A consumer brand sells desk gadgets online and has them made under contract. It wants a palm-sized companion robot with a screen for a face. It is for people who work or study alone and want something lively beside the keyboard. The robot talks, listens, sees, and shows its mood on its face and in coloured light visible from both sides. It turns and nods toward people. It has two small arms that keep a pose, a touch zone on top of the head and a power button. Owners pick it up by the head, plug in add-ons and stand it on toy bricks. It lives indoors, among dust and fingers.

| Need | Target or limit |
|---|---|
| Volume | 30,000 a year |
| Factory cost | 28 USD at most, packed |
| Size, head level | 80 mm high, 110 mm across the arms, base 70 mm across, at most |
| Mass | 210 g at most |
| Face | colour touch picture, 45 mm diagonal or more |
| Turning | without end, 150°/s or more |
| Nodding | at least 8° down and 70° up, 100°/s or more |
| Arms | hold any pose within 50° of level |
| Tap on the face's upper edge, head level | 0.6 N without tipping |
| Push by hand | 50 N down on the touch zone, 25 N on the button, 20 N on each arm |
| Supply | 3.7 V rechargeable, USB-C charging, 1 hour unplugged |
| Must accept | microSD card; three 4-way JST SH plugs; toy-brick studs, 4.8 mm at 8 mm pitch |
| Rules | IEC 62133-2 for the battery; radio approval at 2.4 GHz |

**Design reasoning**

**What the desk asks of it**

The picture sets the head's size. A 2.0 inch panel lights 40.8 × 30.6 mm, 51 mm across the diagonal, and its module is 43.4 mm wide. With walls and bevels round it, the head becomes a cube 54 wide, 52 deep and 55.5 mm high. Head and body are this one cube, because a separate body would not fit under 80 mm.

The motors work against friction, inertia and the head's own weight, as the robot carries nothing. The hard loads come from hands: 50, 25 and 20 N.

**Three choices that set the layout**

| Question | Option | Outcome |
|---|---|---|
| Endless turning | Servo in the base, battery in the head | Its wires cross the turning joint and need a slip ring; cost rules it out |
| | Servo hung upside down in the neck, output held by the base | No wire crosses; chosen |
| Nod axis | Central, 28 mm above the desk | At 30° up, the rear lower edge would be at 28 − 11.1 cos 30° − 21 sin 30° = 7.9 mm, inside the base, which is over 9 mm high there |
| | 39 mm up, 6 mm behind the turning axis | The edge swings on about 27 mm and clears the base by about 1 mm; chosen |
| Arms | Two more servos | Doubles the dearest mechanical parts |
| | Posed by hand against friction | Chosen for cost |

The high axis has a price: the neck must pass through the underside and the back of the head. That opening is 30 mm wide at the rear wall.

**A turning joint that doesn't rock**

The neck's 18 mm journal runs in an acetal bush with a thrust flange. A moulded bush is enough at this speed and saves a ball bearing. Below, a steel retainer and a wave washer pull the joint shut with 5 N. At the neck's 11.3 mm thrust radius this resists 57 N mm, while 1.83 N × 26.5 mm = 49 N mm already tips the robot. So the robot tips before the joint opens.

Friction is about 0.15 × (6.3 N × 10.4 mm + 5 N × 11.2 mm) = 18 N mm. The servo is rated at 60 and stalls at 180 N mm. Its horn floats between forks in the base with 0.15 mm a side, so the output shaft carries torque only.

**Nodding**

Head and arms weigh under 100 g. With their centre near the middle of the cube, 8 mm from the axis, the servo holds at most 1 N × 8 mm = 8 N mm against 60 rated. Gear friction can hold that, so there is no brake.

Two acetal trunnions carry the head in the neck. A push at the edge of the touch zone puts nearly all 50 N on one of them: 50 / (8.8 × 1.4) = 4 MPa, low for acetal. A floating hub with a cross bar brings the torque from the servo to the right trunnion. At stall its rounded ends push with 180 / 15.2 = 12 N.

**Standing up to a tap**

The window's upper edge is 66 mm above the desk. A 3 mm steel ring of about 35 g lies in the base. With the centre of mass about 2 mm behind the turning axis, the robot resists 1.83 × 24.5 / 66 = 0.68 N. Without the ring it would be about 0.54 N, too little.

**Arms**

Each shoulder is trapped on the seam between the head's two shells. A silicone O-ring, squeezed from 1.5 to 1.4 mm, gives the friction, estimated at 20 N mm. A lug stops the arm 60° each way. With 20 N at the mitten's tip, 14.5 mm out, the lug presses with 290 / 8.4 = 35 N on 1.4 mm², or 25 MPa.

**Face, lights and openings**

A smoked window covers the display, and the camera above it looks through the same window. Six LEDs on each side shine through an opal bar in the floor of a narrow side groove. The sockets for plugs and card face backward. The button lies flush in a dish; two posts on the frame stop it after 0.8 mm and spare the switch.

**Materials and processes**

At 30,000 a year moulds pay for themselves, and flat steel is blanked.

| Pieces | Material | Process and what it asks |
|---|---|---|
| Shells, top panel, base top and bottom, button, shoulders, mittens | ABS | Injection moulded; 1° draft on walls |
| Inner frame, neck halves | PC-ABS | Injection moulded with slides; 0.6 mm root radii |
| Bush, horn, trunnions, hub | Acetal | Injection moulded |
| Window; light guides | Acrylic; opal PC | Injection moulded |
| Weight, retainer | Steel DC01, zinc plated | Stamped; flat, no bends |
| Foot ring, button pad; sensor boot | EPDM | Die-cut; pressed |
| Foam pads, ducts and cell tape | Foam | Die-cut |
| Five kinds of circuit board | FR4 | Etched and populated |

**Bought parts, power and leads**

We buy two 9 g servos, display, camera, speaker, aerial, ferrite sheet, switch, connectors, cell, O-rings, wave washer and 36 screws. The 0.55 Ah cell stores 2.0 Wh, so an hour allows 2 W on average. It comes with protection and a thermistor. The aerial sits under the plastic top wall, clear of the steel in the base but only 3 mm above the cell's aluminium foil; its range must be measured with the cell in place.

The 5 V rail gives 0.9 A. One stalled servo takes 0.65 A; two would take 1.3 A, and the rail sags. Both servo leads reach the head through the left trunnion's 6.6 mm bore, where they twist as the head nods. Flat cables link the main board to the two side boards.

**Assembly and service**

1. Screw the neck together round its servos, put it through the base top, and add washer, retainer and horn. Close the base.
2. Lower the frame over the neck and fit the trunnions and hub from the sides.
3. Add side boards, light strips, the face unit and the front shell; slide in the cell and lay in the arms.
4. Plug in the rear shell's leads and close it with four screws.

For service the same four screws open the back. The cell then comes free when its stretch-release tape is pulled.

**Check against the brief**

| Target | Verdict |
|---|---|
| Size | Met: 72 mm high, 99 across the arms, base 63 |
| Mass | Met: 187 g |
| Picture | Met: 51 mm |
| Turning | Met with nothing plugged in: endless, 180°/s. Missed with the charger or an add-on plugged in: kept within one turn |
| Nodding | Met with nothing plugged in: 10° down, 80° up, 120°/s. Missed with the charger or an add-on plugged in: kept under 35° up |
| Arms | Travel met, 60° each way; holding friction to be tested |
| Tap | Met by calculation: 0.68 N |
| 50 N on the head | Missed: the push overpowers the nodding servo, up to 750 against 180 N mm; strength of roof and trunnions to be tested |
| 25 N on the button | Missed with the base held: it puts 25 × 20.55 = 514 N mm on the turning servo, against 180; strength of the flange to be tested |
| 20 N on an arm | Missed with the base held: the push overpowers the nodding servo, 355 against 180 N mm, and aimed backward the turning servo, 20 × 44.5 = 890 N mm; strength of the stop to be tested: 25 MPa |
| 3.7 V, USB-C | Met: 3.7 V cell, charged from USB-C at 275 mA |
| One hour unplugged | To be tested |
| Card and plugs | Met by the openings: 11.4 × 1.2 mm for a card of 11 × 0.7; 7.8 mm for one plug and 15.8 for two, each 7 wide |
| Brick studs | Met in size and pitch, but only for bricks of up to 4 × 4 studs, as the foot ring surrounds them, which the buyer must still judge; grip to be tested: 0.02 mm interference at each flat |
| Battery and radio rules | To be tested |
| Lifting by the head | Met: the whole robot's 1.83 N is below the 5 N on the turning joint |
| Dust and fingers | To be tested: dust through the neck's opening; a finger between rear edge and base, pinched with 180 / 27 = 7 N at stall |
| 30,000 a year | Processes suit it; assembly time, with 36 screws, still to be worked out |
| Cost | Not costed, so a priced parts list is due before release; two servos only, hand-posed arms, moulded bearings and no slip ring serve it |

Turning and nodding freely with a lead plugged in would need the sockets in the base, and so the slip ring again. Question to the buyer: is it enough that the robot moves in full with nothing plugged in?

Weak spots that I accept, watch or have to cure:

- A 50 N push acts 15 mm behind the nod axis at the rear edge of the touch zone, and 5.5 mm ahead of it at the front edge. Its 750 or 275 N mm exceeds the servo's stall torque, so the head turns the gears backward. With the base held, 20 N down on a mitten at its lower stop does the same: the tip is then 10.5 + 14.5 cos 60° = 17.75 mm ahead of the axis, which makes 355 N mm. There is no slip clutch. The nodding servo must have one in its gears, ahead of the shaft whose angle it reads, slipping above the rated 60 and below 180 N mm; whether its case has room for one must still be checked. The turning servo needs one too, against pushes on arm and button. The head also needs firm stops past 10° down and 80° up, where it now lands on base and neck.
- The roof is only 1 mm thick along the edge of the touch panel. The touch board glued beneath bridges most of that line.
- The button's flange sees about 36 MPa at 25 N, close to what ABS bears, and its root corner is sharp. It must become thicker and get a root radius.
- Play in the horn and the hub lets the head move about 1° each way in turning and 0.7° in nodding.

Open points, not yet in the model that follows:

- Overload protection of nod and turn: holds up release.
- The buyer's answer on movement with a lead in: holds up release too, as a no reopens the layout.
- Thicker button flange with a root radius, and firm stops for the nod: due before the moulds are made.
- The buyer's judgement on bricks of up to 4 × 4 studs, and the priced parts list: due before release.

design.py (build123d, millimetres) builds the pieces and their assembly, and ends with product, the parts list, where each made piece names the folder of its shop programs. Its other words: bodies: what moves as one, the first standing still; joins: how the copies of a body hold; joints: a tree, each at 0 in the pose drawn; after: joints that move first; holds_by: the pair that keeps a setting, or hand, or load; flexible: thin and springy; stops: copies that meet at the end of a range; cables: drawn only; order: each copy with the way it comes from, and how far; show: about six seconds of the product at work; bends: pressed aside as the other moves; yearly: how many are made in a year; spec: the ratings, loads, sizes and flows of such a product; drives: what moves each axis. Part 1 of 3:

FILE: design.py
"""Desk companion robot: a bevelled cube with a screen face and two mitten arms, which pans and tilts on a round base."""
import functools
import math

from build123d import *


DRAFT, RIB_DRAFT = 1, 0.6  # degrees, on walls and on ribs, bosses and bores
SLOPE, RIB_SLOPE = math.tan(math.radians(DRAFT)), math.tan(math.radians(RIB_DRAFT))
SHUT_DRAFT = 3  # degrees, on edges along which the halves of a mould shut on each other
SHUT_SLOPE = math.tan(math.radians(SHUT_DRAFT))
ROOT_R = 0.6  # in the inside corners of frame and neck
FIT, PLAY = 0.1, 0.15  # a side: where a piece is located or turns in a bearing, and where it slides or floats
UPRIGHT = (Align.CENTER, Align.CENTER, Align.MIN)

# Thread-forming screws for plastics
SMALL_D, SMALL_PILOT, SMALL_CLEAR, SMALL_BOSS = 1.6, 1.3, 1.9, 3.8
LARGE_D, LARGE_PILOT, LARGE_CLEAR, LARGE_BOSS = 2, 1.6, 2.3, 4.4
RECESS_D, CUP_D = 4.2, 6.6  # recess for a head, and the cup round it

# Micro servo, with its origin where the output leaves the case
SERVO_L, SERVO_W, SERVO_H, SERVO_NEAR = 20, 10, 17, 5  # case; axis from its nearer end
SERVO_EARS, SERVO_HOLES, EAR_T, EAR_DOWN = 26.6, 23.8, 1.5, 3.5
SERVO_COLLAR_H, SERVO_LEAD = 3, 3.2  # collar's height; lead from the axis
SPLINE_D, SPLINE_ROOT, SPLINE_TEETH, SPLINE_H = 4, 3.4, 15, 3
OUTPUT_SEAT_Z, OUTPUT_SEAT_R, OUTPUT_SEAT_T = 1, 3, 0.8  # the shoulder by which the output is captive under the lid
SPLINE_GRIP, HORN_WEB = 2.5, 1.2  # depth of a horn's socket, and the web under its screw
SERVO_MID = SERVO_L / 2 - SERVO_NEAR
SPLINE_TIP = SERVO_COLLAR_H + SPLINE_H

# Base; heights above the desk
BASE_R, SKIRT_Z, RIM_Z = 31.5, 3.6, 8.6
DOME_R, DOME_Z = 14.9, 11.3
COLLAR_R, COLLAR_BORE_R, COLLAR_Z = 14.2, 12.8, 12.5
DIMPLE_D, DIMPLE_DEPTH, DIMPLE_R, DIMPLE_PITCH = 1.6, 0.5, 17, 3.1
DIMPLE_COUNTS = (36, 39, 42, 45, 48)
BOTTOM_R, BOTTOM_EDGE, BOTTOM_Z = 28.8, 1.6, 0.4
BASE_WALL, FLOOR_Z, BOTTOM_WALL, BOTTOM_TOP = 1.8, 2.2, 1.8, 5
LIP_R, LIP_UNDER = BASE_R - BASE_WALL - 0.15, SKIRT_Z + 0.1  # the bottom's lip inside the skirt
GATE_FLAT_Y = 0.6 - LIP_R  # a flat on that lip, on which the gate's vestige stands clear of the skirt
FOOT_R, FOOT_T = 26.5, 1
BASE_SCREW_R, BASE_BOSS_D, BASE_SEAT_Z, BASE_BOSS_Z, BASE_PILOT_Z = 23, 4, 2.8, 3.8, 8.3
WEIGHT_R, WEIGHT_BORE_R, WEIGHT_T, WEIGHT_NOTCH = 26, 12.5, 3, 7.4
CLAMP_R, CLAMP_W, CLAMP_T, CLAMP_GAP = 17, 7, 1.5, 1  # foam ring that ribs press onto the weight
STUD_D, STUD_PITCH, STUD_COUNT, STUD_GRIP = 4.8, 8, 4, 0.02  # the sole takes a toy brick of up to 4 x 4 studs; three flats grip each stud
BRICK_ROOM, BRICK_CORNER = STUD_COUNT * STUD_PITCH + 0.6, 0.8  # the foot's opening round that brick

# Pan joint
JOURNAL_R, JOURNAL_Z, THRUST_Z = 9, 6.4, 11.6
WAVE_OD, WAVE_ID, WAVE_T, WAVE_H, WAVE_FREE = 23.8, 20.9, 0.2, 0.4, 1  # its 5 N hold the thrust face shut against more than would tip the robot
BUSH_R, BUSH_FLANGE_R, BUSH_FLANGE_T, BUSH_Z, BUSH_KEY = 10.3, 12, 1, JOURNAL_Z + WAVE_H, 1.6
CRUSH_RIBS, CRUSH_R, CRUSH = 6, 0.4, 0.1  # ribs on the bush, which take up the scatter of both mouldings when it is pressed in
RETAINER_R, RETAINER_BORE_R, RETAINER_T, RETAINER_PITCH, RETAINER_PILOT = 11.7, 4, 1, 9.6, 5
TAB_Y, TAB_L, TAB_W = 8.1, 3, 1  # two tabs under the journal that locate the retainer
PAN_SERVO_Z = 14.5
HORN_R, HORN_Z, WING_SPAN, WING_W, WING_T = 3.5, 2.5, 20, 3, 1.2
FORK_L, FORK_T = 2.4, 1.2

# Neck; heights above the desk
BALL_R, BALL_Z, BOWL_R = 17.4, 24.8, 13.8
SEAM_GAP, SEAM_DEPTH = 0.4, 0.5  # each half's share of the shadow gap
NECK_X, NECK_WALL, NECK_EDGE, NECK_Z, NECK_REAR = 14, 1.5, 2.5, 16, 20.5
NOSE_R, DRUM_R = 16, 20.5  # front and back of the neck, about the tilt axis
CHIN_Z, LEDGE_Y, SHELF_T, UPPER_SHELF_Z = 15.6, -8, 1.1, 26.4
NECK_SCREWS, NECK_SEAT_X = ((5, 49), (18, 29.4), (-6.4, 33.6)), 7
NECK_PINS, PIN_D, PIN_H = ((16, 49.5), (17.6, 22.8)), 1.6, 1.5

# Tilt joint
TILT_Y, TILT_Z = 6, 39  # behind the pan axis, so that the head's rear edge clears the base
TILT_RANGE = (-10, 80)
TILT_SERVO_X = 8.5
PIVOT_D, PIVOT_X, BARREL_D, LEAD_BORE = 9, 12, 10.9, 6.6
PIVOT_SCREWS, LEVER_END_R, LEVER_T, HUB_R = ((-4.2, -8.5), (4.2, -8.5)), 2.2, 1.5, 6.6  # from the tilt axis
HUB_FLOAT, BAR_W, BAR_T, BAR_UP, BAR_DOWN = 0.3, 3.4, 1.8, 6.4, 10  # the hub's room in the trunnion, and its cross bar
LEAD_SLOT = 3.6  # in the frame's cheeks, which come down astride the servo leads

# Head; heights above its underside
HEAD_Z, HEAD_W, HEAD_D, HEAD_H = 16.5, 54, 52, 55.5
WALL, FACE_WALL, WINDOW_T, PANEL_T = 2, 2.5, 1, 1
BEVEL, BEVEL_DEPTH, CORNER, CORNER_R, FACE_CORNER, FACE_CORNER_R, SOFT_R = 4.7, 5, 5.3, 3, 2.9, 4.2, 1.2
SEAM_Y = -4.5
GROOVE_H, GROOVE_DEPTH, GROOVE_END = 19, 1, 22.6
GROOVE_W = 0.7  # at the seam; it widens toward both ends for draft
WINDOW_W, WINDOW_H, WINDOW_R, WINDOW_AT, WINDOW_GAP = 41.6, 36.4, 3.8, 31.5, 0.15
WINDOW_GATE_X, WINDOW_GATE_W, GATE_ROOM = 13.5, 5, 0.7  # the window is gated on its back, above the display and beside the sensors; room for the vestige
PANEL_W, PANEL_Y, PANEL_GAP = 25, 0.5, 0.15
LIP_L, LIP_BREAK = 1.5, (16, 43)  # the lip stops beside the groove and the shoulder
SLOT_X, SLOT_Y, SLOT_H = 15, -19.2, 35.2  # opening for the neck, as wide as it is at the rear wall
FACE_Y, BACK_Y, MID_H, TILT_H = -HEAD_D / 2, HEAD_D / 2, HEAD_H / 2, TILT_Z - HEAD_Z
SLOT_SEAM_X = SLOT_X + (BACK_Y - WALL - SEAM_Y) * SHUT_SLOPE

# Arms
ARM_H, ARM_DROOP = 32.5, 7
ARM_SWING = 60  # each way; the arms are posed by hand against 20 N mm: a soft O-ring, 50 Shore A, greased like the shoulder's face
SHOULDER_D, SHOULDER_END, SHOULDER_ROUND, SOCKET_D = 13, 39.5, 3, 13.8
MITTEN_R, MITTEN_L, MITTEN_T, MITTEN_ROUND = 7, 7.5, 10, 4.3
SOCKET_DEPTH, ARM_JOURNAL_D, ARM_WALL = 0.9, 11, 2
RING_CORD, RING_GAP, ARM_FLANGE_R, ARM_FLANGE_T, LUG_R = 1.5, 1.4, 7.3, 1.3, 9.2
STOP_X, STOP_R, STOP_T = 22.4, 8.4, 1.2  # the ribs that a shoulder's lug meets
PEG_R, PEG_BORE_R, PEG_HEAD_X, PEG_HEAD_T = 4, 1.5, SHOULDER_END + 2.5, 1.2
ARM_FLANGE_X = HEAD_W / 2 - WALL - RING_GAP - ARM_FLANGE_T

# Display, camera and main board
DISPLAY_W, DISPLAY_H, DISPLAY_T, DISPLAY_AT, DISPLAY_Y = 43.4, 36.6, 2.4, 27, FACE_Y + WINDOW_T  # a 2.0 inch panel, lit over 40.8 x 30.6
CAMERA_H, CAMERA_W, LENS_D, SENSOR_X, RECEIVER_X = 47.8, 4, 3.2, 6.5, -14  # proximity sensor on the right, infrared sender and receiver on the left
SENSOR_L, SENSOR_W, SENSOR_T, SENSOR_EYES = 4.1, 2.5, 1.35, 3.2  # room for the proximity sensor, and the pitch of its two wells
BOOT_L, BOOT_W, BOOT_T, TURRET_W, WELL_D, BOOT_SQUEEZE = 20.6, 5.3, 2.2, 4, 2.3, 0.15
MAIN_W, MAIN_LOW, MAIN_HIGH, MAIN_Y, MAIN_T = 48.8, 3.5, 51, -19.7, 1
SILL_H = 6.2
FRAME_SCREWS = [(s * x, h) for x, h in ((18.7, SILL_H), (22.4, 47.7)) for s in (1, -1)]  # through frame and main board into the front shell
MAIN_SCREWS, MAIN_PEGS = ([(s * x, SILL_H) for s in (1, -1)] for x in (9.6, 13.6))  # the pegs locate main board and front shell
MAIN_PEG_D, MAIN_PEG_L = 1.8, 2.5
FLEX_NOTCH_W, FLEX_NOTCH_H = 14, 7.5
PAD_W, PAD_H, PAD_AT, PAD_RIM, PAD_T, PAD_R = 40, 32, 27.5, 4, 4, 1

# Inner frame and what it carries
FRAME_Y, FRAME_WALL, FRAME_LOW, FRAME_CHIN = -15.1, 1.2, 2.8, 5.5
LUG_T, LUG_CUP_D, LUG_POCKET_W, LUG_SEAT_Y = 2.2, 5.6, 3.6, -16.2  # the lugs for main board and front shell
CHEEK_IN, CHEEK_X, CHEEK_WEB, CHEEK_BOSS_X, CHEEK_END = 14.4, 16.1, 0.5, 18.1, 23.6
ROOF_H, ROOF_END = 43.3, 19
REAR_SCREWS = [(s * x, h) for x, h in ((20.1, 10.6), (13.6, 46.7)) for s in (1, -1)]
REAR_BOSS_Y, REAR_CUP_Y, REAR_SEAT_Y = 17.2, 22.7, 23.7
THIN_BOARD = 0.8
SIDE_FRONT, SIDE_LOW, SIDE_HIGH = -12.6, 8.7, 44.3  # side boards
SIDE_SCREWS, SIDE_POSTS = ((-8.6, 11.9), (2, 41.3)), ((20.6, 27.7), (12.4, 38))
USB_H, BUTTON_H, CARD_H, PORT_HS = 38.4, 27.7, 37.5, (18.6, 26.6)
TONGUE_W, TONGUE_END = 7.4, 25.7  # the ports stand on tongues that reach into the rear wall, so that their plugs stand out of it
CARD_RISE, CARD_SLOT_W, CARD_SLOT_L, CARD_LIP_Y = 0.95, 1.2, 11.4, 23.2
BUTTON_W, BUTTON_L, BUTTON_FLANGE, BUTTON_FLANGE_T, BUTTON_SEAT = 2.4, 5, 9.4, 1, 0.3
BUTTON_STOPS, BUTTON_STOP_L, BUTTON_TRAVEL, BUTTON_DISH = 8.6, 3.8, 0.8, 6.6  # pitch and length of the two posts that stop it, and its way to them
BUTTON_PAD_T, BUTTON_PAD_GAP, SWITCH_H, SWITCH_TRAVEL = 1.5, 1.45, 3.3, 0.2  # the soft pad takes up the switch's tolerance, and the travel that is left after the click
CELL_L, CELL_W, CELL_T, CELL_X, CELL_Y, CELL_ROOM = 37, 30, 5, 0.5, 1.6, 0.5
CELL_END, CELL_SHOULDER, CRADLE_H = 4, 1.6, 48.9  # the taped end of the cell, and how much narrower it is a side
TAPE_W, TAPE_L, TAPE_T, TAPE_TAB = 12, 31, 0.5, 2.8  # stretch-release tape, whose end stands out behind the cell
SPEAKER_W, SPEAKER_H, SPEAKER_AT = 18, 13, 43.2
TOUCH_W, TOUCH_L, TOUCH_Y, TOUCH_WING = 30, 21, 8.5, 5.2  # its chips and socket stand on the wing, clear of the pouch
COIL_W, COIL_L, FERRITE_T = 26, 19.6, 0.2  # the near-field loop
AERIAL_X, AERIAL_Y = 9, -12

# Light bars
STACK_H, STRIP_FRONT, STRIP_REAR, STRIP_W = 3, -18.2, 19.8, 7
LED_COUNT, LED_PITCH, MIC_Y = 6, 6.5, 1.8  # the microphone lies between the middle two
HEADER_Y, STRIP_SCREW_YS, GUIDE_PEG_YS = MIC_Y - LED_PITCH, (MIC_Y - 2 * LED_PITCH, MIC_Y + 2 * LED_PITCH), (-16.6, MIC_Y + LED_PITCH)
GUIDE_FRONT, GUIDE_REAR, GUIDE_W, GUIDE_LIFT, GUIDE_PEG_D = -17.7, 19.2, 4, 1.45, 1.2
CHANNEL_X = HEAD_W / 2 - GROOVE_DEPTH + 0.05  # the guide's channel breaks through the groove's floor
MIC_PORT, DUCT_D, DUCT_BORE, DUCT_L = 1, 4.5, 1.5, 2

# Where the leads plug in; flat cables are 0.5 mm pitch in Hirose FH12 sockets, leads end in Molex Pico-EZmate plugs
FLAT_MOUTH, FLAT_RISE, PLUG_MOUTH, PLUG_RISE = 4.4, 0.9, 2.4, 0.9  # from a socket's origin to its mouth, and from the board to the cable
MODULE_H, COAX_X, COAX_H = 27.6, -6, 37.2  # the radio module, and where the aerial's lead leaves it
LINK_WAYS, DISPLAY_WAYS, CAMERA_WAYS = 20, 12, 20
LINK_H, LINK_X, LINK_Y = 32.5, 13, -3.6  # from the main board to each side board
DISPLAY_SOCKET_H, CAMERA_SOCKET_H = 12.3, 44.2
TOUCH_SOCKET_X, TOUCH_SOCKET_H, WING_SOCKET_X, WING_SOCKET_Y = -13.5, 46.2, -17.2, 2.2  # the touch board's lead: on the main board, and on the wing
SERVO_SOCKET_YS, SERVO_SOCKET_H = (3.6, 11.4), 33.6
CELL_SOCKET_Y, SPEAKER_SOCKET_Y, HIGH_SOCKET_H = 10.8, 7.4, 40.3
SIDE_X = CHEEK_BOSS_X + THIN_BOARD  # the side boards' outer face
STRIP_X, CARD_X, BUTTON_X = SIDE_X + STACK_H, SIDE_X + CARD_RISE, SIDE_X + SWITCH_H / 2
BUTTON_Y = BACK_Y - WALL + BUTTON_SEAT  # where the button's flange bears on the rear wall
SWITCH_Y, BUTTON_STOP_Y = (BUTTON_Y - BUTTON_FLANGE_T - gap for gap in (BUTTON_PAD_GAP, BUTTON_TRAVEL))  # the tip of the switch's plunger; the ends of the posts
LUG_Y = FRAME_Y + FRAME_WALL  # the back of the frame's front wall and lugs


def facing(y):
    """The plane across the head at y, drawn in x and height; it looks toward -y."""
    return Plane.XZ.offset(-y)


def beside(x):
    """The plane along the head at x, drawn in y and height; it looks toward +x."""
    return Plane.YZ.offset(x)


def dome_z(r):
    return DOME_Z + (RIM_Z - DOME_Z) * (r - DOME_R) / (BASE_R - DOME_R)


def drafted(y):
    """How far the head's sides have come in at y."""
    return abs(y - SEAM_Y) * SLOPE


def spline_section(clearance=0.0):
    radii = (SPLINE_D / 2, SPLINE_D / 2, SPLINE_ROOT / 2, SPLINE_ROOT / 2)
    steps = (-0.1, 0.1, 0.4, 0.6)
    with BuildSketch() as section:
        Polygon(*[Vector(r + clearance, 0).rotate(Axis.Z, (k + step) * 360 / SPLINE_TEETH) for k in range(SPLINE_TEETH) for r, step in zip(radii, steps)], align=None)
    return section.sketch


# ---------------------------------------------------------------- base

BASE_SCREWS = PolarLocations(BASE_SCREW_R, 3, start_angle=90).local_locations


def make_base_top():
    seat_z, skirt_r, hub_r, rib_z = THRUST_Z - BUSH_FLANGE_T, BASE_R - BASE_WALL, BUSH_R + 1.6, FLOOR_Z + WEIGHT_T + CLAMP_GAP
    with BuildPart() as top:
        with BuildSketch(Plane.XZ) as section:
            Polygon((BASE_R, SKIRT_Z), (BASE_R - 0.1, RIM_Z), (DOME_R, DOME_Z), (COLLAR_R, COLLAR_Z), (COLLAR_BORE_R, COLLAR_Z), (COLLAR_BORE_R - 0.2, seat_z),
                    (BUSH_R + 0.4, seat_z), (BUSH_R + 0.06, seat_z - 0.3), (BUSH_R + 0.01, BUSH_Z), (hub_r - 0.05, BUSH_Z), (hub_r, DOME_Z - BASE_WALL),
                    (DOME_R, DOME_Z - BASE_WALL), (skirt_r - 0.1, dome_z(skirt_r) - BASE_WALL), (skirt_r, SKIRT_Z), align=None)
            corners = (BASE_R, RIM_Z), (DOME_R, DOME_Z), (COLLAR_R, COLLAR_Z), (hub_r, DOME_Z - BASE_WALL)
            fillet([section.vertices().sort_by_distance(corner)[0] for corner in corners], 0.7)
        revolve(axis=Axis.Z)
        with BuildSketch(Plane.XY.offset(rib_z)):  # ribs that hold the weight down through its pad
            with PolarLocations(CLAMP_R, 6):
                SlotOverall(CLAMP_W - 1, 1)
        extrude(amount=dome_z(CLAMP_R) - 1.1 - rib_z, taper=-RIB_DRAFT)
        with BuildSketch(Plane.XY.offset(JOURNAL_Z - 0.4)):  # gussets on the hub, whose ends centre the wave washer
            with PolarLocations(hub_r + 0.4, 6, start_angle=30):
                Rectangle(1.8, 1)
        extrude(amount=DOME_Z - BASE_WALL - JOURNAL_Z + 0.6, taper=-RIB_DRAFT)
        with Locations((0, 0, BUSH_Z)):
            Cone(WAVE_OD / 2 + 0.3, WAVE_OD / 2 + 0.2, 1, align=(Align.CENTER, Align.CENTER, Align.MAX), mode=Mode.SUBTRACT)
        with BuildSketch(Plane.XY.offset(BASE_BOSS_Z)):  # screw bosses
            with Locations(*BASE_SCREWS):
                Circle(BASE_BOSS_D / 2)
        extrude(amount=dome_z(BASE_SCREW_R) - 1.1 - BASE_BOSS_Z, taper=-RIB_DRAFT)
        with BuildSketch(Plane.XY.offset(BASE_BOSS_Z)):
            with Locations(*BASE_SCREWS):
                Circle(LARGE_PILOT / 2)
        extrude(amount=BASE_PILOT_Z - BASE_BOSS_Z, mode=Mode.SUBTRACT)
        with BuildSketch(Plane.XY.offset(seat_z - 2.2)):  # keyway for the bush
            with Locations((BUSH_R, 0)):
                Rectangle(1.3, BUSH_KEY + 2 * FIT)
        extrude(amount=2.3, taper=-RIB_DRAFT, mode=Mode.SUBTRACT)
        for ring, count in enumerate(DIMPLE_COUNTS):
            r = DIMPLE_R + ring * DIMPLE_PITCH
            with Locations((0, 0, dome_z(r) - DIMPLE_DEPTH)), PolarLocations(r, count):
                Cone(DIMPLE_D / 2 - 0.08, DIMPLE_D / 2 + 0.08, 2 * DIMPLE_DEPTH, align=UPRIGHT, mode=Mode.SUBTRACT)
    return top.part


def foot_outline(grow=0.0):
    with BuildSketch() as outline:
        Circle(FOOT_R + grow)
        RectangleRounded(BRICK_ROOM - 2 * grow, BRICK_ROOM - 2 * grow, BRICK_CORNER - grow, mode=Mode.SUBTRACT)
    return outline.sketch


def stud_socket():
    with BuildSketch() as socket:
        Circle(STUD_D / 2 + FIT)
        RegularPolygon(STUD_D / 2 - STUD_GRIP, 3, major_radius=False, mode=Mode.INTERSECT)
    return socket.sketch


def make_base_bottom():
    inner_r = BOTTOM_R - BOTTOM_WALL
    with BuildPart() as bottom:
        with BuildSketch(Plane.XZ) as section:
            Polygon((0, BOTTOM_Z), (BOTTOM_R - 0.1, BOTTOM_Z), (BOTTOM_R, LIP_UNDER), (LIP_R, LIP_UNDER), (LIP_R - 0.03, BOTTOM_TOP - 0.3), (LIP_R - 0.3, BOTTOM_TOP),
                    (inner_r + 0.05, BOTTOM_TOP), (inner_r, FLOOR_Z), (0, FLOOR_Z), align=None)
            fillet(section.vertices().sort_by_distance((BOTTOM_R, BOTTOM_Z))[0], BOTTOM_EDGE)
            fillet(section.vertices().sort_by_distance((inner_r, FLOOR_Z))[0], BOTTOM_WALL / 3)
        revolve(axis=Axis.Z)
        split(bisect_by=facing(GATE_FLAT_Y), keep=Keep.BOTTOM)
        with BuildSketch(Plane.XY.offset(FLOOR_Z)):  # cups for the screw heads
            with Locations(*BASE_SCREWS):
                Circle(CUP_D / 2)
                Rectangle(BOTTOM_R - BASE_SCREW_R - 1.2, CUP_D, align=(Align.MIN, Align.CENTER))
        extrude(amount=BASE_BOSS_Z - FLOOR_Z)
        with BuildSketch(Plane.XY.offset(FLOOR_Z)):  # two forks that key the pan horn and let it float, so that the servo carries torque only
            with GridLocations(2 * STUD_PITCH, WING_W + 2 * PLAY + FORK_T, 2, 2):
                Rectangle(FORK_L, FORK_T)
        extrude(amount=HORN_Z + WING_T - FLOOR_Z)
        mouths = bottom.edges(Select.LAST).group_by(Axis.Z)[-1].filter_by_position(Axis.Y, -WING_W / 2 - 2 * PLAY, WING_W / 2 + 2 * PLAY)
        chamfer(mouths, 0.3)
        extrude(foot_outline(PLAY), amount=FOOT_T, mode=Mode.SUBTRACT)
        with Locations(*BASE_SCREWS):
            Cylinder(RECESS_D / 2, BASE_SEAT_Z, align=UPRIGHT, mode=Mode.SUBTRACT)
            Cylinder(LARGE_CLEAR / 2, BOTTOM_TOP, align=UPRIGHT, mode=Mode.SUBTRACT)
        with BuildSketch():  # for the brick's studs, each with a lead-in
            with GridLocations(STUD_PITCH, STUD_PITCH, STUD_COUNT, STUD_COUNT):
                add(stud_socket())
        extrude(amount=FLOOR_Z, mode=Mode.SUBTRACT)
        with Locations((0, 0, BOTTOM_Z)), GridLocations(STUD_PITCH, STUD_PITCH, STUD_COUNT, STUD_COUNT):
            Cone(STUD_D / 2 + 0.3, STUD_D / 2 - 0.1, 0.4, align=UPRIGHT, mode=Mode.SUBTRACT)
    return bottom.part


def weight_outline():
    with BuildSketch() as outline:
        Circle(WEIGHT_R)
        with Locations(*BASE_SCREWS), Locations((WEIGHT_NOTCH / 2, 0)):
            SlotOverall(2 * WEIGHT_NOTCH, WEIGHT_NOTCH, mode=Mode.SUBTRACT)
        fillet([v for v in outline.vertices() if math.hypot(v.X, v.Y) > WEIGHT_R - 0.01 and abs(v.Y) > 1], WEIGHT_T / 2)
    return outline.sketch


def make_weight():
    with BuildPart() as weight:
        extrude(weight_outline(), amount=WEIGHT_T)
        Hole(WEIGHT_BORE_R)
    return weight.part


def make_weight_pad():
    with BuildPart() as pad:
        Cylinder(CLAMP_R + CLAMP_W / 2, CLAMP_T, align=UPRIGHT)
        Hole(CLAMP_R - CLAMP_W / 2)
    return pad.part


def make_foot_ring():
    with BuildPart() as foot:
        extrude(foot_outline(), amount=FOOT_T)
    return foot.part


def make_pan_bush():
    """Journal bush and thrust washer in one; its origin lies in the thrust face."""
    bore, outer, low = JOURNAL_R + FIT, BUSH_R - PLAY, BUSH_Z - THRUST_Z
    with BuildPart() as bush:
        with BuildSketch(Plane.XZ) as section:
            Polygon((bore, low), (outer - 0.3, low), (outer - 0.04, low + 0.3), (outer, -BUSH_FLANGE_T), (BUSH_FLANGE_R, -BUSH_FLANGE_T), (BUSH_FLANGE_R - 0.02, 0),
                    (bore + 0.35, 0), (bore + 0.05, -0.3), align=None)
            fillet(section.vertices().sort_by_distance((outer, -BUSH_FLANGE_T))[0], 0.4)
        revolve(axis=Axis.Z)
        with BuildSketch(Plane.XY.offset(-BUSH_FLANGE_T)):
            with Locations((BUSH_R, 0)):
                Rectangle(1.1, BUSH_KEY)
        extrude(amount=-2, taper=RIB_DRAFT)
        with BuildSketch(Plane.XY.offset(-BUSH_FLANGE_T)):
            with PolarLocations(BUSH_R + CRUSH - CRUSH_R, CRUSH_RIBS, start_angle=180 / CRUSH_RIBS):
                Circle(CRUSH_R)
        extrude(amount=low + BUSH_FLANGE_T + 0.4, taper=DRAFT)
    return bush.part


RETAINER_SCREWS = [(sx * RETAINER_PITCH / 2, sy * RETAINER_PITCH / 2) for sx in (1, -1) for sy in (1, -1)]


def make_retainer():
    """Screwed under the neck's journal. It draws the neck down through the wave washer, and takes the pull of a hand that tips or lifts the head."""
    with BuildPart() as retainer:
        with BuildSketch():
            Circle(RETAINER_R)
            Circle(RETAINER_BORE_R, mode=Mode.SUBTRACT)
            with Locations(*RETAINER_SCREWS):
                Circle(SMALL_CLEAR / 2, mode=Mode.SUBTRACT)
            with GridLocations(1, 2 * TAB_Y, 1, 2):
                SlotOverall(TAB_L + 2 * FIT, TAB_W + 2 * FIT, mode=Mode.SUBTRACT)
        extrude(amount=RETAINER_T)
    return retainer.part


def make_pan_horn():
    """Its origin is the floor of the spline socket."""
    low = HORN_Z - PAN_SERVO_Z + SPLINE_TIP
    with BuildPart() as horn:
        with BuildSketch(Plane.XY.offset(low)):
            Circle(HORN_R)
            SlotOverall(WING_SPAN, WING_W)
        extrude(amount=WING_T)
        with Locations((0, 0, low + WING_T)):
            Cone(HORN_R - 0.05, HORN_R - 0.2, SPLINE_GRIP - low - WING_T, align=UPRIGHT)
        with Locations((0, 0, low)):
            Cone(RECESS_D / 2 + 0.15, RECESS_D / 2 + 0.05, -low - HORN_WEB, align=UPRIGHT, mode=Mode.SUBTRACT)
        extrude(spline_section(0.02), amount=SPLINE_GRIP, mode=Mode.SUBTRACT)
        with Locations((0, 0, SPLINE_GRIP - 0.4)):
            Cone(SPLINE_ROOT / 2 - 0.1, SPLINE_D / 2 + 0.15, 0.4, align=UPRIGHT, mode=Mode.SUBTRACT)
        Hole(LARGE_CLEAR / 2)
    return horn.part


# ---------------------------------------------------------------- neck

def neck_profile(inset):
    """Side view of the servo housing: a round nose in front, and behind a drum that fills the head's opening."""
    front, low, top, rear, drum = TILT_Y - NOSE_R + inset, NECK_Z + inset, TILT_Z + NOSE_R - inset, NECK_REAR - inset, DRUM_R - inset
    crown = (TILT_Y + math.sqrt(drum ** 2 - (top - TILT_Z) ** 2), top)
    waist = (rear, TILT_Z - math.sqrt(drum ** 2 - (rear - TILT_Y) ** 2))
    with BuildSketch() as profile:
        with BuildLine():
            Polyline(waist, (rear, low), (front, low), (front, TILT_Z))
            RadiusArc((front, TILT_Z), (TILT_Y, top), NOSE_R - inset)
            Line((TILT_Y, top), crown)
            ThreePointArc(crown, (TILT_Y + drum, TILT_Z), waist)
        make_face()
        fillet(profile.vertices().sort_by_distance(crown)[0], 6 - inset)
        fillet(profile.vertices().sort_by_distance(waist)[0], 4 + inset)
        fillet(profile.vertices().group_by(Axis.Y)[0], 3 - inset)
    return profile.sketch


@functools.cache
def neck_body(inset=0.0):
    """The right half of the neck as one solid, or the room that lies inset within it."""
    ball, bowl, thrust, journal = BALL_R - inset, BOWL_R - inset, THRUST_Z + inset, JOURNAL_R - inset
    floor = thrust + inset / 3  # the inside floor is dished, for draft
    foot, rim = (math.sqrt(ball ** 2 - (BALL_Z - floor) ** 2), floor), (bowl, BALL_Z - math.sqrt(ball ** 2 - bowl ** 2))
    end, lead_in, top = JOURNAL_Z - inset, 0.3, NECK_Z + 2 * NECK_EDGE
    with BuildPart() as body:
        with BuildSketch(Plane.XZ) as section:  # journal and the ball that shows above the collar
            with BuildLine():
                Polyline(rim, (bowl, top), (0, top), (0, end), (journal - lead_in, end), (journal, end + lead_in), (journal, thrust), foot)
                RadiusArc(foot, rim, -ball)
            make_face()
            fillet(section.vertices().sort_by_distance(rim)[0], 3 - inset)
        revolve(axis=Axis.Z)
        split(bisect_by=Plane.YZ)
        split(bisect_by=Plane((0, -BOWL_R, CHIN_Z), z_dir=(-0.03, 0.5, -1)).offset(inset))  # room for the chin when the head nods
        with BuildPart() as housing:
            extrude(Plane.YZ * neck_profile(inset), amount=NECK_X - inset, dir=(1, 0, 0), taper=DRAFT)
            fillet(housing.faces().sort_by(Axis.X)[-1].edges(), NECK_EDGE - inset)
        keel = NECK_WALL - inset + FIT  # round the far end of the pan servo
        with BuildSketch(Plane.YZ) as pod:
            with Locations((SERVO_MID + 2, PAN_SERVO_Z - keel + 0.05)):
                Rectangle(SERVO_L - SERVO_NEAR + keel - SERVO_MID - 2, 5 + keel, align=Align.MIN)
            if keel > 0.5:
                fillet(pod.vertices().group_by(Axis.Y)[0].sort_by(Axis.X)[-1], keel)
        extrude(amount=SERVO_W / 2 + keel, taper=RIB_DRAFT)
    return body.part


def neck_posts(places, d, x0, x1):
    """Posts along x that are d across at x0 and thicken toward x1."""
    with BuildPart() as posts:
        with BuildSketch(beside(x0)):
            with Locations(*places):
                Circle(d / 2)
        extrude(amount=x1 - x0, taper=-DRAFT)
    return posts.part


def neck_hollows(side, wall=0.0):
    """What is cored into the posts from outside, drawn as for the right half: on the left half, the recesses for the screw heads."""
    screw_d = RECESS_D if side < 0 else LARGE_CLEAR
    return [neck_posts(places, d + 2 * wall, NECK_SEAT_X - wall, NECK_X + 1) for places, d in ((NECK_SCREWS, screw_d), (NECK_PINS, PIN_D))]


def neck_room():
    """The room in the right half, round two shelves that cradle the pan servo; the lower one holds its ears down."""
    shelf_zs = (PAN_SERVO_Z + EAR_DOWN + EAR_T + FIT, UPPER_SHELF_Z)
    with BuildPart() as shelves:
        with BuildSketch(Plane.XZ):
            with Locations(*[(0, z + SHELF_T / 2) for z in shelf_zs]):
                Trapezoid(SHELF_T + 2 * NECK_X * RIB_SLOPE, NECK_X, 90 - RIB_DRAFT, rotation=90, align=(Align.CENTER, Align.MAX))
        extrude(amount=2 * DRUM_R, both=True)
    with BuildPart() as bays:
        add(neck_body(NECK_WALL))
        add(shelves.part, mode=Mode.SUBTRACT)
    with BuildPart() as room:
        for bay in bays.solids():
            roots = [e for e in bay.edges() if e.center().X > FIT and all(shelves.part.is_inside(e @ t, 1e-4) for t in (0.2, 0.8))]
            add(bay.fillet(ROOT_R, roots))
        with BuildSketch(Plane.YZ):  # for the servo's case, and for its front ear, which reaches into the corner
            with Locations((SERVO_MID, shelf_zs[0] - SHELF_T)):
                Rectangle(SERVO_L + 3 * FIT, shelf_zs[1] - shelf_zs[0] + 3 * SHELF_T, align=(Align.CENTER, Align.MIN))
            with Locations((SERVO_MID, shelf_zs[0])):
                Rectangle(SERVO_EARS / 2 + FIT + PLAY, EAR_T + 2 * FIT, align=Align.MAX)
        extrude(amount=SERVO_W / 2 + FIT, taper=RIB_DRAFT)
        with BuildSketch(Plane.XY.offset(NECK_Z)):  # the ledge behind the chin's room ends blunt
            Polygon((0, 0), (0, LEDGE_Y), (BOWL_R, LEDGE_Y + BOWL_R * SLOPE), (BOWL_R, 0), align=None)
            Circle(BOWL_R - NECK_WALL, mode=Mode.INTERSECT)
        extrude(amount=NECK_EDGE)
    return room.part


@functools.cache
def neck_half():
    """What both halves share, drawn as the right one."""
    wall_x = NECK_X - NECK_WALL / 2
    with BuildPart() as inside:
        add(neck_posts(NECK_SCREWS, LARGE_BOSS, 0, wall_x))
        add(neck_posts(NECK_PINS, SMALL_BOSS, 0, wall_x))
        with BuildSketch(Plane.YZ):  # the lower pin's post runs into the corner of shelf and rear wall
            with Locations(NECK_PINS[1]), Locations((0.4, 0)):
                Rectangle(SMALL_BOSS - 0.2, SMALL_BOSS / 2 + 0.6, align=(Align.CENTER, Align.MAX))
        extrude(amount=wall_x, taper=-RIB_DRAFT)
        add(neck_posts([(TILT_Y, TILT_Z)], PIVOT_D + 2.4, PIVOT_X, wall_x))
        with BuildSketch(Plane.XY.offset(JOURNAL_Z)):  # bosses for the retainer's screws
            with Locations(*RETAINER_SCREWS[:2]), Locations((2, 0)):
                SlotOverall(SMALL_BOSS + 4, SMALL_BOSS)
        extrude(amount=RETAINER_PILOT)
    with BuildPart() as room:
        add(neck_room())
        add(inside.part, mode=Mode.SUBTRACT)
    with BuildPart() as gap:
        with Locations((0, 0, THRUST_Z + 0.6)):
            Box(2 * SEAM_GAP, 3 * DRUM_R, 3 * DRUM_R, align=UPRIGHT)
        add(neck_body(SEAM_DEPTH), mode=Mode.SUBTRACT)
    with BuildPart() as half:
        add(neck_body())
        add(room.part, mode=Mode.SUBTRACT)
        add(gap.part, mode=Mode.SUBTRACT)
        with BuildSketch(Plane.XZ.shift_origin((0, 0, TILT_Z)).offset(-TILT_Y)):  # bore of the tilt bearing, with its lead-in
            Polygon((PIVOT_X - 0.2, 0), (NECK_X, 0), (NECK_X, PIVOT_D / 2 + 0.3), (NECK_X - 0.3, PIVOT_D / 2), (PIVOT_X - 0.2, PIVOT_D / 2), align=None)
        revolve(axis=Axis((0, TILT_Y, TILT_Z), (1, 0, 0)), mode=Mode.SUBTRACT)
        with Locations(Plane.XY.offset(JOURNAL_Z)), Locations(*RETAINER_SCREWS[:2]):
            Cylinder(SMALL_PILOT / 2, RETAINER_PILOT, align=UPRIGHT, mode=Mode.SUBTRACT)
        with BuildSketch(Plane.XY.offset(JOURNAL_Z)):  # this half of the retainer's tabs
            with GridLocations(1, 2 * TAB_Y, 1, 2):
                SlotOverall(TAB_L, TAB_W)
            split(bisect_by=Plane.YZ)
        extrude(amount=-0.8 * RETAINER_T)
    return half.part


EAR_SCREWS = [(TILT_Y + SERVO_MID + s * SERVO_HOLES / 2, TILT_Z) for s in (-1, 1)]


def make_neck_right():
    ear_x = TILT_SERVO_X - EAR_DOWN
    with BuildPart() as half:
        add(neck_half())
        add(neck_posts(EAR_SCREWS, SMALL_BOSS - 0.3, ear_x, NECK_X - NECK_WALL / 2))  # the tilt servo's ears stand on these
        with BuildSketch(beside(ear_x)):
            with Locations((TILT_Y + DRUM_R - NECK_WALL / 2, TILT_Z)):
                Rectangle(3.2, SMALL_BOSS - 0.6, align=(Align.MAX, Align.CENTER))
        extrude(amount=NECK_X - NECK_WALL - ear_x, taper=-RIB_DRAFT)
        add(neck_posts(EAR_SCREWS, SMALL_PILOT - 0.1, ear_x + 5.5, ear_x), mode=Mode.SUBTRACT)
        add(neck_hollows(1), mode=Mode.SUBTRACT)
        add(neck_posts(NECK_SCREWS, LARGE_PILOT - 0.15, NECK_SEAT_X, 0), mode=Mode.SUBTRACT)
        with Locations(Plane.YZ), Locations(*NECK_PINS):
            Cylinder(PIN_D / 2 + 0.05, 2 * PIN_H, align=UPRIGHT, mode=Mode.SUBTRACT)
    return half.part


def make_neck_left():
    with BuildPart() as cups:
        add(neck_posts(NECK_SCREWS, CUP_D, NECK_SEAT_X - 1.4, NECK_X))
        add(neck_body(NECK_WALL / 2), mode=Mode.INTERSECT)
    with BuildPart() as half:
        add(neck_half())
        add(cups.part)
        add(neck_hollows(-1), mode=Mode.SUBTRACT)
        add(neck_posts(NECK_SCREWS, LARGE_CLEAR - 0.1, NECK_SEAT_X, 0), mode=Mode.SUBTRACT)
        with Locations(beside(-PIN_H)), Locations(*NECK_PINS):
            Cone(PIN_D / 2 - 0.15, PIN_D / 2, PIN_H, align=UPRIGHT)
        mirror(about=Plane.YZ, mode=Mode.REPLACE)
    return half.part


def make_tilt_hub():
    """Along z from the neck's middle plane. It floats in the right trunnion and turns it by a cross bar, so that the servo carries torque only."""
    tip, bar = TILT_SERVO_X + SPLINE_TIP, CHEEK_BOSS_X + 0.2
    stem, cup, top = LEAD_BORE / 2 - HUB_FLOAT, LEAD_BORE / 2 + 0.6 - HUB_FLOAT, bar + BAR_T
    with BuildPart() as hub:
        with BuildSketch(Plane.XY.offset(bar)):
            with Locations((0, (BAR_UP - BAR_DOWN) / 2)):
                RectangleRounded(BAR_W, BAR_UP + BAR_DOWN, 0.6)
        extrude(amount=BAR_T)
        chamfer(hub.edges().group_by(Axis.Z)[0], 0.3)
        with BuildSketch(Plane.XZ):
            Polygon((0, PIVOT_X), (stem - 0.1, PIVOT_X), (stem, PIVOT_X + 0.3), (stem + 0.04, NECK_X + 1.1), (cup, NECK_X + 2.1), (cup + 0.05, top), (0, top), align=None)
        revolve(axis=Axis.Z)
        extrude(Plane.XY.offset(tip) * spline_section(0.02), amount=-SPLINE_H, mode=Mode.SUBTRACT)
        with Locations((0, 0, PIVOT_X)):
            Cone(SPLINE_D / 2 + 0.1, SPLINE_ROOT / 2 - 0.1, 0.4, align=UPRIGHT, mode=Mode.SUBTRACT)
        with Locations((0, 0, tip + HORN_WEB)):
            Cone(RECESS_D / 2 + 0.05, RECESS_D / 2 + 0.15, top - tip - HORN_WEB, align=UPRIGHT, mode=Mode.SUBTRACT)
        Hole(LARGE_CLEAR / 2, 2 * top)
    return hub.part


def make_trunnion():
    """Journal, barrel and two wings, along z from the neck's middle plane. The right one holds the tilt hub, the left one passes the servo leads."""
    journal, barrel, shoulder, top = PIVOT_D / 2 - FIT, BARREL_D / 2, NECK_X + PLAY, CHEEK_BOSS_X + LEVER_T
    with BuildPart() as trunnion:
        with BuildSketch(Plane.XZ):
            Polygon((0, PIVOT_X), (journal - 0.3, PIVOT_X), (journal - 0.02, PIVOT_X + 0.3), (journal, shoulder), (barrel - 0.2, shoulder), (barrel - 0.04, shoulder + 0.2),
                    (barrel, CHEEK_BOSS_X), (0, CHEEK_BOSS_X), align=None)
        revolve(axis=Axis.Z)
        with BuildSketch(Plane.XY.offset(CHEEK_BOSS_X)) as wings:
            Rectangle(2 * HUB_R, LEVER_END_R - PIVOT_SCREWS[0][1], align=(Align.CENTER, Align.MAX))
            fillet(wings.vertices().group_by(Axis.Y)[0], LEVER_END_R)
            Circle(HUB_R)
            Rectangle(BAR_W + 2 * FIT, 4 * HUB_R, mode=Mode.SUBTRACT)
            with Locations(*PIVOT_SCREWS):
                Circle(SMALL_CLEAR / 2, mode=Mode.SUBTRACT)
        extrude(amount=LEVER_T)
        with BuildSketch(Plane.XZ):  # the bore, with a flared mouth
            Polygon((0, PIVOT_X), (LEAD_BORE / 2, PIVOT_X), (LEAD_BORE / 2 + 0.05, NECK_X + 1), (LEAD_BORE / 2 + 0.7, NECK_X + 2), (LEAD_BORE / 2 + 0.8, top - 0.4),
                    (LEAD_BORE / 2 + 1.2, top), (0, top), align=None)
        revolve(axis=Axis.Z, mode=Mode.SUBTRACT)
    return trunnion.part


# ---------------------------------------------------------------- head

def octagon(y, half_w, half_h, corner, r):
    with BuildSketch(facing(y)) as section:
        with Locations((0, MID_H)):
            Rectangle(2 * half_w, 2 * half_h)
        chamfer(section.vertices(), corner)
        fillet(section.vertices(), r)
    return section.sketch


def head_section(y, inset):
    """The head's outline at y, taken inset."""
    return octagon(y, HEAD_W / 2 - inset, MID_H - inset, CORNER - (2 - math.sqrt(2)) * inset, max(CORNER_R - inset, 0.6))


@functools.cache
def head_body(way, inset=0.0, end=None):
    """The front (way -1) or rear (way 1) half of the bevelled cube, or the room that lies inset within it and ends at y = end."""
    mitre = inset * math.tan(math.radians(22.5))
    knee, face = way * (BACK_Y - BEVEL_DEPTH - mitre), way * (BACK_Y - inset)
    past = 2 * bool(inset)
    with BuildPart() as body:
        loft([head_section(SEAM_Y - way * past, inset - past * SLOPE), head_section(knee, inset + drafted(knee)),
              octagon(face, HEAD_W / 2 - BEVEL - mitre, MID_H - BEVEL - mitre, FACE_CORNER, FACE_CORNER_R)], ruled=True)
        if not inset:
            fillet([e for e in body.edges() if any(abs(e.center().Y - y) < 0.01 for y in (knee, face))], SOFT_R)
        if end is not None:
            split(bisect_by=facing(end), keep=Keep.TOP if way > 0 else Keep.BOTTOM)
    return body.part


def lip_band(inset, length, grow):
    """The step along the seam, over the top and round the lower corners."""
    with BuildPart() as band:
        loft([head_section(SEAM_Y, inset), head_section(SEAM_Y + length, inset + 0.05)], ruled=True)
        with Locations((0, SEAM_Y, sum(LIP_BREAK) / 2)):
            Box(2 * HEAD_W, 4 * LIP_L, LIP_BREAK[1] - LIP_BREAK[0] - 2 * grow, mode=Mode.SUBTRACT)
    return band.part


def neck_opening(way):
    """The neck passes through the underside and the back; the opening is widest at the seam."""
    end = SLOT_Y if way < 0 else BACK_Y + 1
    wide, narrow = SLOT_SEAM_X, SLOT_SEAM_X - abs(end - SEAM_Y) * SHUT_SLOPE
    with BuildPart() as opening:
        with BuildSketch(Plane.XY.offset(-WALL)) as plan:
            Polygon((-wide, SEAM_Y), (wide, SEAM_Y), (narrow, end), (-narrow, end), align=None)
            if way < 0:
                fillet(plan.vertices().group_by(Axis.Y)[0], 6)
        extrude(amount=WALL + (SLOT_H if way > 0 else WALL + 1), dir=(0, 0, 1))
    return opening.part


def shoulder_seats():
    """Both shoulders' bores and their shallow sockets."""
    floor = HEAD_W / 2 - SOCKET_DEPTH
    with BuildPart() as seats:
        with BuildSketch(Plane.XY.offset(ARM_H)):
            with Locations((0, SEAM_Y)):
                Polygon((ARM_FLANGE_X, 0), (HEAD_W / 2 + 1, 0), (HEAD_W / 2 + 1, SOCKET_D / 2), (floor, SOCKET_D / 2), (floor, ARM_JOURNAL_D / 2 + PLAY),
                        (ARM_FLANGE_X, ARM_JOURNAL_D / 2 + PLAY), align=None)
            mirror(about=Plane.YZ)
        revolve(axis=Axis((0, SEAM_Y, ARM_H), (1, 0, 0)))
    return seats.part


def side_grooves(way):
    """The groove along each side; it runs over the bevel and ends round, short of the flat face."""
    knee, face, floor = way * (BACK_Y - BEVEL_DEPTH - 0.3), way * BACK_Y, HEAD_W / 2 - GROOVE_DEPTH
    run = (GROOVE_END - 1, face - way * (GROOVE_DEPTH * math.sqrt(2) + GROOVE_END - 1 - HEAD_W / 2 + BEVEL))
    with BuildPart() as grooves:
        with BuildSketch(Plane.XY.offset(GROOVE_H)):
            Polygon((floor, SEAM_Y), (floor - drafted(knee), knee), run, (run[0], face + way), (HEAD_W, face + way), (HEAD_W, SEAM_Y), align=None)
        extrude(amount=GROOVE_W, both=True)
        with BuildSketch(facing(SEAM_Y)):
            with Locations((GROOVE_END + 5.2, GROOVE_H)):
                SlotOverall(10, GROOVE_W)
        extrude(amount=-way * (abs(face - SEAM_Y) + 1), taper=-RIB_DRAFT, mode=Mode.INTERSECT)
        mirror(about=Plane.YZ)
    return grooves.part


def guide_channels(way):
    """Inside each side wall, the room for a light guide."""
    end = GUIDE_FRONT - 0.2 if way < 0 else GUIDE_REAR + 0.2
    with BuildPart() as channels:
        with BuildSketch(facing(end)):
            with Locations((0, GROOVE_H)):
                Rectangle(2 * (CHANNEL_X - drafted(end)), GUIDE_W + 2 * FIT)
        extrude(amount=end - SEAM_Y, taper=-DRAFT)
    return channels.part


def window_opening():
    """The shell goes on over the window, as its bezel."""
    with BuildPart() as opening:
        with BuildSketch(facing(FACE_Y)):
            with Locations((0, WINDOW_AT)):
                RectangleRounded(WINDOW_W + 2 * WINDOW_GAP, WINDOW_H + 2 * WINDOW_GAP, WINDOW_R + WINDOW_GAP)
        extrude(amount=FACE_Y - MAIN_Y, taper=-RIB_DRAFT)
    return opening.part


def display_pocket():
    """Its slanted walls centre the display, which rides on its foam pad."""
    with BuildPart() as pocket:
        with BuildSketch(facing(DISPLAY_Y)):
            with Locations((0, DISPLAY_AT)):
                Rectangle(DISPLAY_W + 2 * FIT, DISPLAY_H + 2 * FIT)
        extrude(amount=-DISPLAY_T - 0.6, taper=-10)
    return pocket.part


def gate_pocket():
    """Behind the bezel, round the vestige of the window's gate."""
    with BuildPart() as pocket:
        with BuildSketch(facing(DISPLAY_Y - GATE_ROOM / 2)):
            with Locations((WINDOW_GATE_X, WINDOW_AT + WINDOW_H / 2)):
                RectangleRounded(WINDOW_GATE_W + 2 * GATE_ROOM, 2 * GATE_ROOM, 0.4)
        extrude(amount=-FACE_WALL - GATE_ROOM, taper=-DRAFT)
    return pocket.part

def make_front_shell():
    inner_y = FACE_Y + FACE_WALL
    with BuildPart() as shell:
        add(head_body(-1))
        add(lip_band(WALL / 2 + 0.05, LIP_L, 0))
        add(head_body(-1, WALL, inner_y), mode=Mode.SUBTRACT)
        add(display_pocket(), mode=Mode.SUBTRACT)
        with BuildPart(mode=Mode.PRIVATE) as inside:
            with BuildSketch(facing(MAIN_Y)):  # bosses for the frame's screws and pegs; the upper ones run into the side walls
                with Locations(*FRAME_SCREWS[:2], *MAIN_PEGS):
                    Circle(SMALL_BOSS / 2)
                for x, h in FRAME_SCREWS[2:]:
                    SlotCenterPoint((math.copysign(HEAD_W / 2, x), h), (x, h), SMALL_BOSS)
            extrude(amount=MAIN_Y - inner_y + 0.3, taper=-DRAFT)
            with BuildSketch(facing(SEAM_Y)):  # ribs whose ends stop the arms
                with Locations((0, ARM_H)), GridLocations(2 * (STOP_X + 2), 2 * STOP_R, 2, 2):
                    Rectangle(4, STOP_T)
            extrude(amount=SEAM_Y - inner_y, taper=-RIB_DRAFT)
            add(head_body(-1, WALL - 0.5), mode=Mode.INTERSECT)
        add(inside.part)
        with BuildSketch(facing(MAIN_Y)):
            with Locations(*FRAME_SCREWS):
                Circle(SMALL_PILOT / 2 + 0.05)
            with Locations(*MAIN_PEGS):
                Circle(MAIN_PEG_D / 2 + FIT)
        extrude(amount=MAIN_Y - inner_y + 0.2, taper=DRAFT, mode=Mode.SUBTRACT)
        for cut in (window_opening(), gate_pocket(), shoulder_seats(), side_grooves(-1), guide_channels(-1), neck_opening(-1)):
            add(cut, mode=Mode.SUBTRACT)
        with Locations((0, SEAM_Y, 0)):  # the lip stops at the neck's opening
            Box(2 * SLOT_SEAM_X + 1, 2 * LIP_L, 3 * WALL, align=(Align.CENTER, Align.MIN, Align.CENTER), mode=Mode.SUBTRACT)
    return shell.part


def top_plane(y, depth=0.0):
    """The rear shell's top at y, or a plane that depth below it."""
    return Plane((0, y, HEAD_H - drafted(y) - depth), x_dir=(1, 0, 0), z_dir=(0, SLOPE, 1))


def panel_outline(grow, length):
    half = PANEL_W / 2 + grow
    with BuildSketch() as outline:
        Polygon((-half, -grow), (half, -grow), (half + length * RIB_SLOPE, length), (-half - length * RIB_SLOPE, length), align=None)
        fillet(outline.vertices().group_by(Axis.Y)[0], 0.6 + grow)
    return outline.sketch


def screw_recesses():
    with BuildPart() as recesses:
        with BuildSketch(facing(REAR_SEAT_Y)):
            with Locations(*REAR_SCREWS):
                Circle(RECESS_D / 2)
        extrude(amount=REAR_SEAT_Y - BACK_Y - 1, taper=-DRAFT)
    return recesses.part


def make_rear_shell():
    inner_y = BACK_Y - WALL
    with BuildPart() as shell:
        add(head_body(1))
        add(head_body(1, WALL), mode=Mode.SUBTRACT)
        add(lip_band(WALL / 2 - 0.05, LIP_L + 0.2, 0.2), mode=Mode.SUBTRACT)
        with BuildPart(mode=Mode.PRIVATE) as inside:
            with BuildSketch(facing(REAR_CUP_Y)):  # cups for the screws
                with Locations(*REAR_SCREWS):
                    Circle(CUP_D / 2)
            extrude(amount=REAR_CUP_Y - inner_y - 0.4, taper=-DRAFT)
            with BuildSketch(facing(inner_y - 1)):  # rim round the speaker
                with Locations((0, SPEAKER_AT)):
                    Rectangle(SPEAKER_W + 3.6, SPEAKER_H + 2.6)
            extrude(amount=-1.4)
            with BuildSketch(facing(CARD_LIP_Y)):  # lip that leads the card on to its socket
                with Locations((CARD_X + CARD_SLOT_W / 2, CARD_H)):
                    Rectangle(2 * WALL, CARD_SLOT_L, align=(Align.MIN, Align.CENTER))
            extrude(amount=CARD_LIP_Y - inner_y - 0.4)
            add(head_body(1, WALL - 0.5), mode=Mode.INTERSECT)
        add(inside.part)
        with BuildSketch(facing(inner_y)):  # seat of the speaker
            with Locations((0, SPEAKER_AT)):
                RectangleRounded(SPEAKER_W + 4 * FIT, SPEAKER_H + 4 * FIT, 1.1)
        extrude(amount=3, mode=Mode.SUBTRACT)
        with BuildSketch(facing(BUTTON_Y)):  # seat of the button's flange
            with Locations((-BUTTON_X, BUTTON_H)):
                Rectangle(BUTTON_W + 2 * PLAY, BUTTON_FLANGE + 2 * PLAY)
        extrude(amount=3, mode=Mode.SUBTRACT)
        with BuildSketch(facing(BACK_Y)):
            with Locations((0, SPEAKER_AT)), GridLocations(2.6, 1, 6, 1):
                SlotOverall(SPEAKER_H - 4, 1.3, rotation=90)
            with Locations(*REAR_SCREWS):
                Circle(LARGE_CLEAR / 2)
            with Locations((-BUTTON_X, BUTTON_H)):
                RectangleRounded(BUTTON_W + 2 * PLAY, BUTTON_L + 2 * PLAY, 0.9)
            with Locations((-SIDE_X - 1.65, USB_H)):  # USB Type-C receptacle, 8.94 x 3.26
                RectangleRounded(3.7, 9.4, 0.6)
            with Locations((CARD_X, CARD_H)):  # microSD card, 11 x 0.7
                RectangleRounded(CARD_SLOT_W, CARD_SLOT_L, 0.2)
            for side, ports in ((-1, PORT_HS[:1]), (1, PORT_HS)):  # JST SH sockets of 4 ways on their tongues; an eared plug is 7 wide
                with Locations((side * (SIDE_X + 1.1), sum(ports) / len(ports))):
                    RectangleRounded(4.2, ports[-1] - ports[0] + TONGUE_W + 4 * FIT, 0.3)
        extrude(amount=BEVEL_DEPTH, mode=Mode.SUBTRACT)
        with BuildSketch(facing(BACK_Y)):  # room for a USB Type-C plug's overmould, 12.35 x 6.5, and for two nails to pinch the card
            with Locations((-SIDE_X - 1.65, USB_H)):
                RectangleRounded(6.7, 12.6, 2)
            with Locations((CARD_X + 0.4, CARD_H)):
                RectangleRounded(8, 9, 2)
        extrude(amount=WALL / 2, mode=Mode.SUBTRACT)
        with BuildSketch(facing(BACK_Y)):  # lead-in of the card's slot
            with Locations((CARD_X, CARD_H)):
                RectangleRounded(CARD_SLOT_W + 1.4, CARD_SLOT_L + 1.4, 0.9)
        extrude(amount=1.4, taper=26, mode=Mode.SUBTRACT)
        with BuildSketch(facing(BACK_Y)):  # dish in which the button lies flush, so that only a fingertip presses it
            with Locations((-BUTTON_X, BUTTON_H)):
                RectangleRounded(BUTTON_DISH, BUTTON_DISH, 2)
        extrude(amount=BUTTON_TRAVEL, mode=Mode.SUBTRACT)
        extrude(top_plane(PANEL_Y, PANEL_T) * panel_outline(PANEL_GAP, BACK_Y), amount=2 * PANEL_T, mode=Mode.SUBTRACT)
        for cut in (screw_recesses(), shoulder_seats(), side_grooves(1), guide_channels(1), neck_opening(1)):
            add(cut, mode=Mode.SUBTRACT)
    return shell.part


def make_top_panel():
    """The touch zone. Its rear end follows the bevel."""
    length = BACK_Y - BEVEL_DEPTH - PANEL_Y + 0.55
    with BuildPart() as panel:
        extrude(panel_outline(0, length), amount=PANEL_T)
        chamfer(panel.edges().group_by(Axis.Z)[-1].sort_by(Axis.Y)[-1], 0.55)
    return panel.part


def make_window():
    """Its origin lies in its back, which is laminated to the display; it is as thin as the touch layer asks."""
    with BuildPart() as window:
        with BuildSketch():
            RectangleRounded(WINDOW_W, WINDOW_H, WINDOW_R)
        extrude(amount=WINDOW_T, taper=DRAFT)
        fillet(window.faces().sort_by(Axis.Z)[-1].edges(), 0.6)
    return window.part


def make_sensor_boot():
    """Grips the camera, and leads each infrared beam to the window in a black well of its own. Its origin lies on the main board, under the lens."""
    height = MAIN_Y - DISPLAY_Y + BOOT_SQUEEZE
    with BuildPart() as boot:
        with BuildSketch():
            with Locations((0, TURRET_W / 2 + FIT)):
                RectangleRounded(BOOT_L, BOOT_W, 0.8, align=(Align.CENTER, Align.MAX))
            with Locations((0, -CAMERA_W / 2)):
                Rectangle(CAMERA_W - 2 * BOOT_SQUEEZE, BOOT_W, align=(Align.CENTER, Align.MIN), mode=Mode.SUBTRACT)
        extrude(amount=BOOT_T)
        with BuildSketch(Plane.XY.offset(BOOT_T)):
            with Locations((SENSOR_X, 0)):
                SlotCenterToCenter(SENSOR_EYES, TURRET_W)
            with Locations((-SENSOR_X, 0)):
                SlotCenterToCenter(1, TURRET_W)
        extrude(amount=height - BOOT_T, taper=RIB_DRAFT)
        with Locations((SENSOR_X, 0, 0)):
            Box(SENSOR_L, SENSOR_W, SENSOR_T, align=UPRIGHT, mode=Mode.SUBTRACT)
        with BuildSketch(Plane.XY.offset(height)):
            with Locations((SENSOR_X, 0)), GridLocations(SENSOR_EYES, 1, 2, 1):
                Circle(WELL_D / 2)
        extrude(amount=SENSOR_T - height, taper=2, mode=Mode.SUBTRACT)
        with BuildSketch(Plane.XY.offset(height)):
            with Locations((-SENSOR_X, 0)):
                SlotCenterToCenter(1, WELL_D)
        extrude(amount=-height, taper=DRAFT, mode=Mode.SUBTRACT)
    return boot.part


def frame_rear_holes():
    """Pilot holes for the rear shell's screws, and the pockets that core out the lower brackets."""
    with BuildPart() as holes:
        with BuildSketch(facing(REAR_CUP_Y)):
            with Locations(*REAR_SCREWS):
                Circle(LARGE_PILOT / 2)
            with Locations(*[(math.copysign(CHEEK_X + 1, x), h) for x, h in REAR_SCREWS[:2]]):
                Rectangle(1.8, LARGE_BOSS - 2.2)
        extrude(amount=REAR_CUP_Y - REAR_BOSS_Y - 0.9, taper=RIB_DRAFT)
    return holes.part


def frame_side_holes():
    """In the right cheek: the trunnion's bore with its lead-in, the slot under it, and the pilot holes for its screws and the board's."""
    depth = CHEEK_BOSS_X - CHEEK_IN
    with BuildPart() as holes:
        with BuildSketch(beside(CHEEK_BOSS_X)):
            with Locations((TILT_Y, TILT_H)):
                Circle(BARREL_D / 2 + 0.04)
                Rectangle(LEAD_SLOT, TILT_H, align=(Align.CENTER, Align.MAX))
        extrude(amount=-depth, taper=RIB_DRAFT)
        with Locations(beside(CHEEK_BOSS_X - 0.3)), Locations((TILT_Y, TILT_H)):
            Cone(BARREL_D / 2, BARREL_D / 2 + 0.3, 0.3, align=UPRIGHT)
        with Locations(beside(CHEEK_IN)), Locations(*SIDE_SCREWS, *[(TILT_Y + y, TILT_H + h) for y, h in PIVOT_SCREWS]):
            Cylinder(SMALL_PILOT / 2, depth, align=UPRIGHT)
    return holes.part


def frame_pockets():
    """In the right lugs: pockets, open to the side, that sink the screws' heads away from the cell."""
    with BuildPart() as pockets:
        with BuildSketch(facing(LUG_SEAT_Y)):
            for x, h in FRAME_SCREWS[::2]:
                SlotCenterPoint((x + HEAD_W / 2, h), (x, h), LUG_POCKET_W)
        extrude(amount=LUG_SEAT_Y - LUG_Y)
    return pockets.part


def magnet_notch():
    with BuildPart() as notch:
        with Locations((0, ROOF_END, ROOF_H)):
            Box(SPEAKER_W + 2, 10, 10, align=(Align.CENTER, Align.MIN, Align.CENTER))
    return notch.part
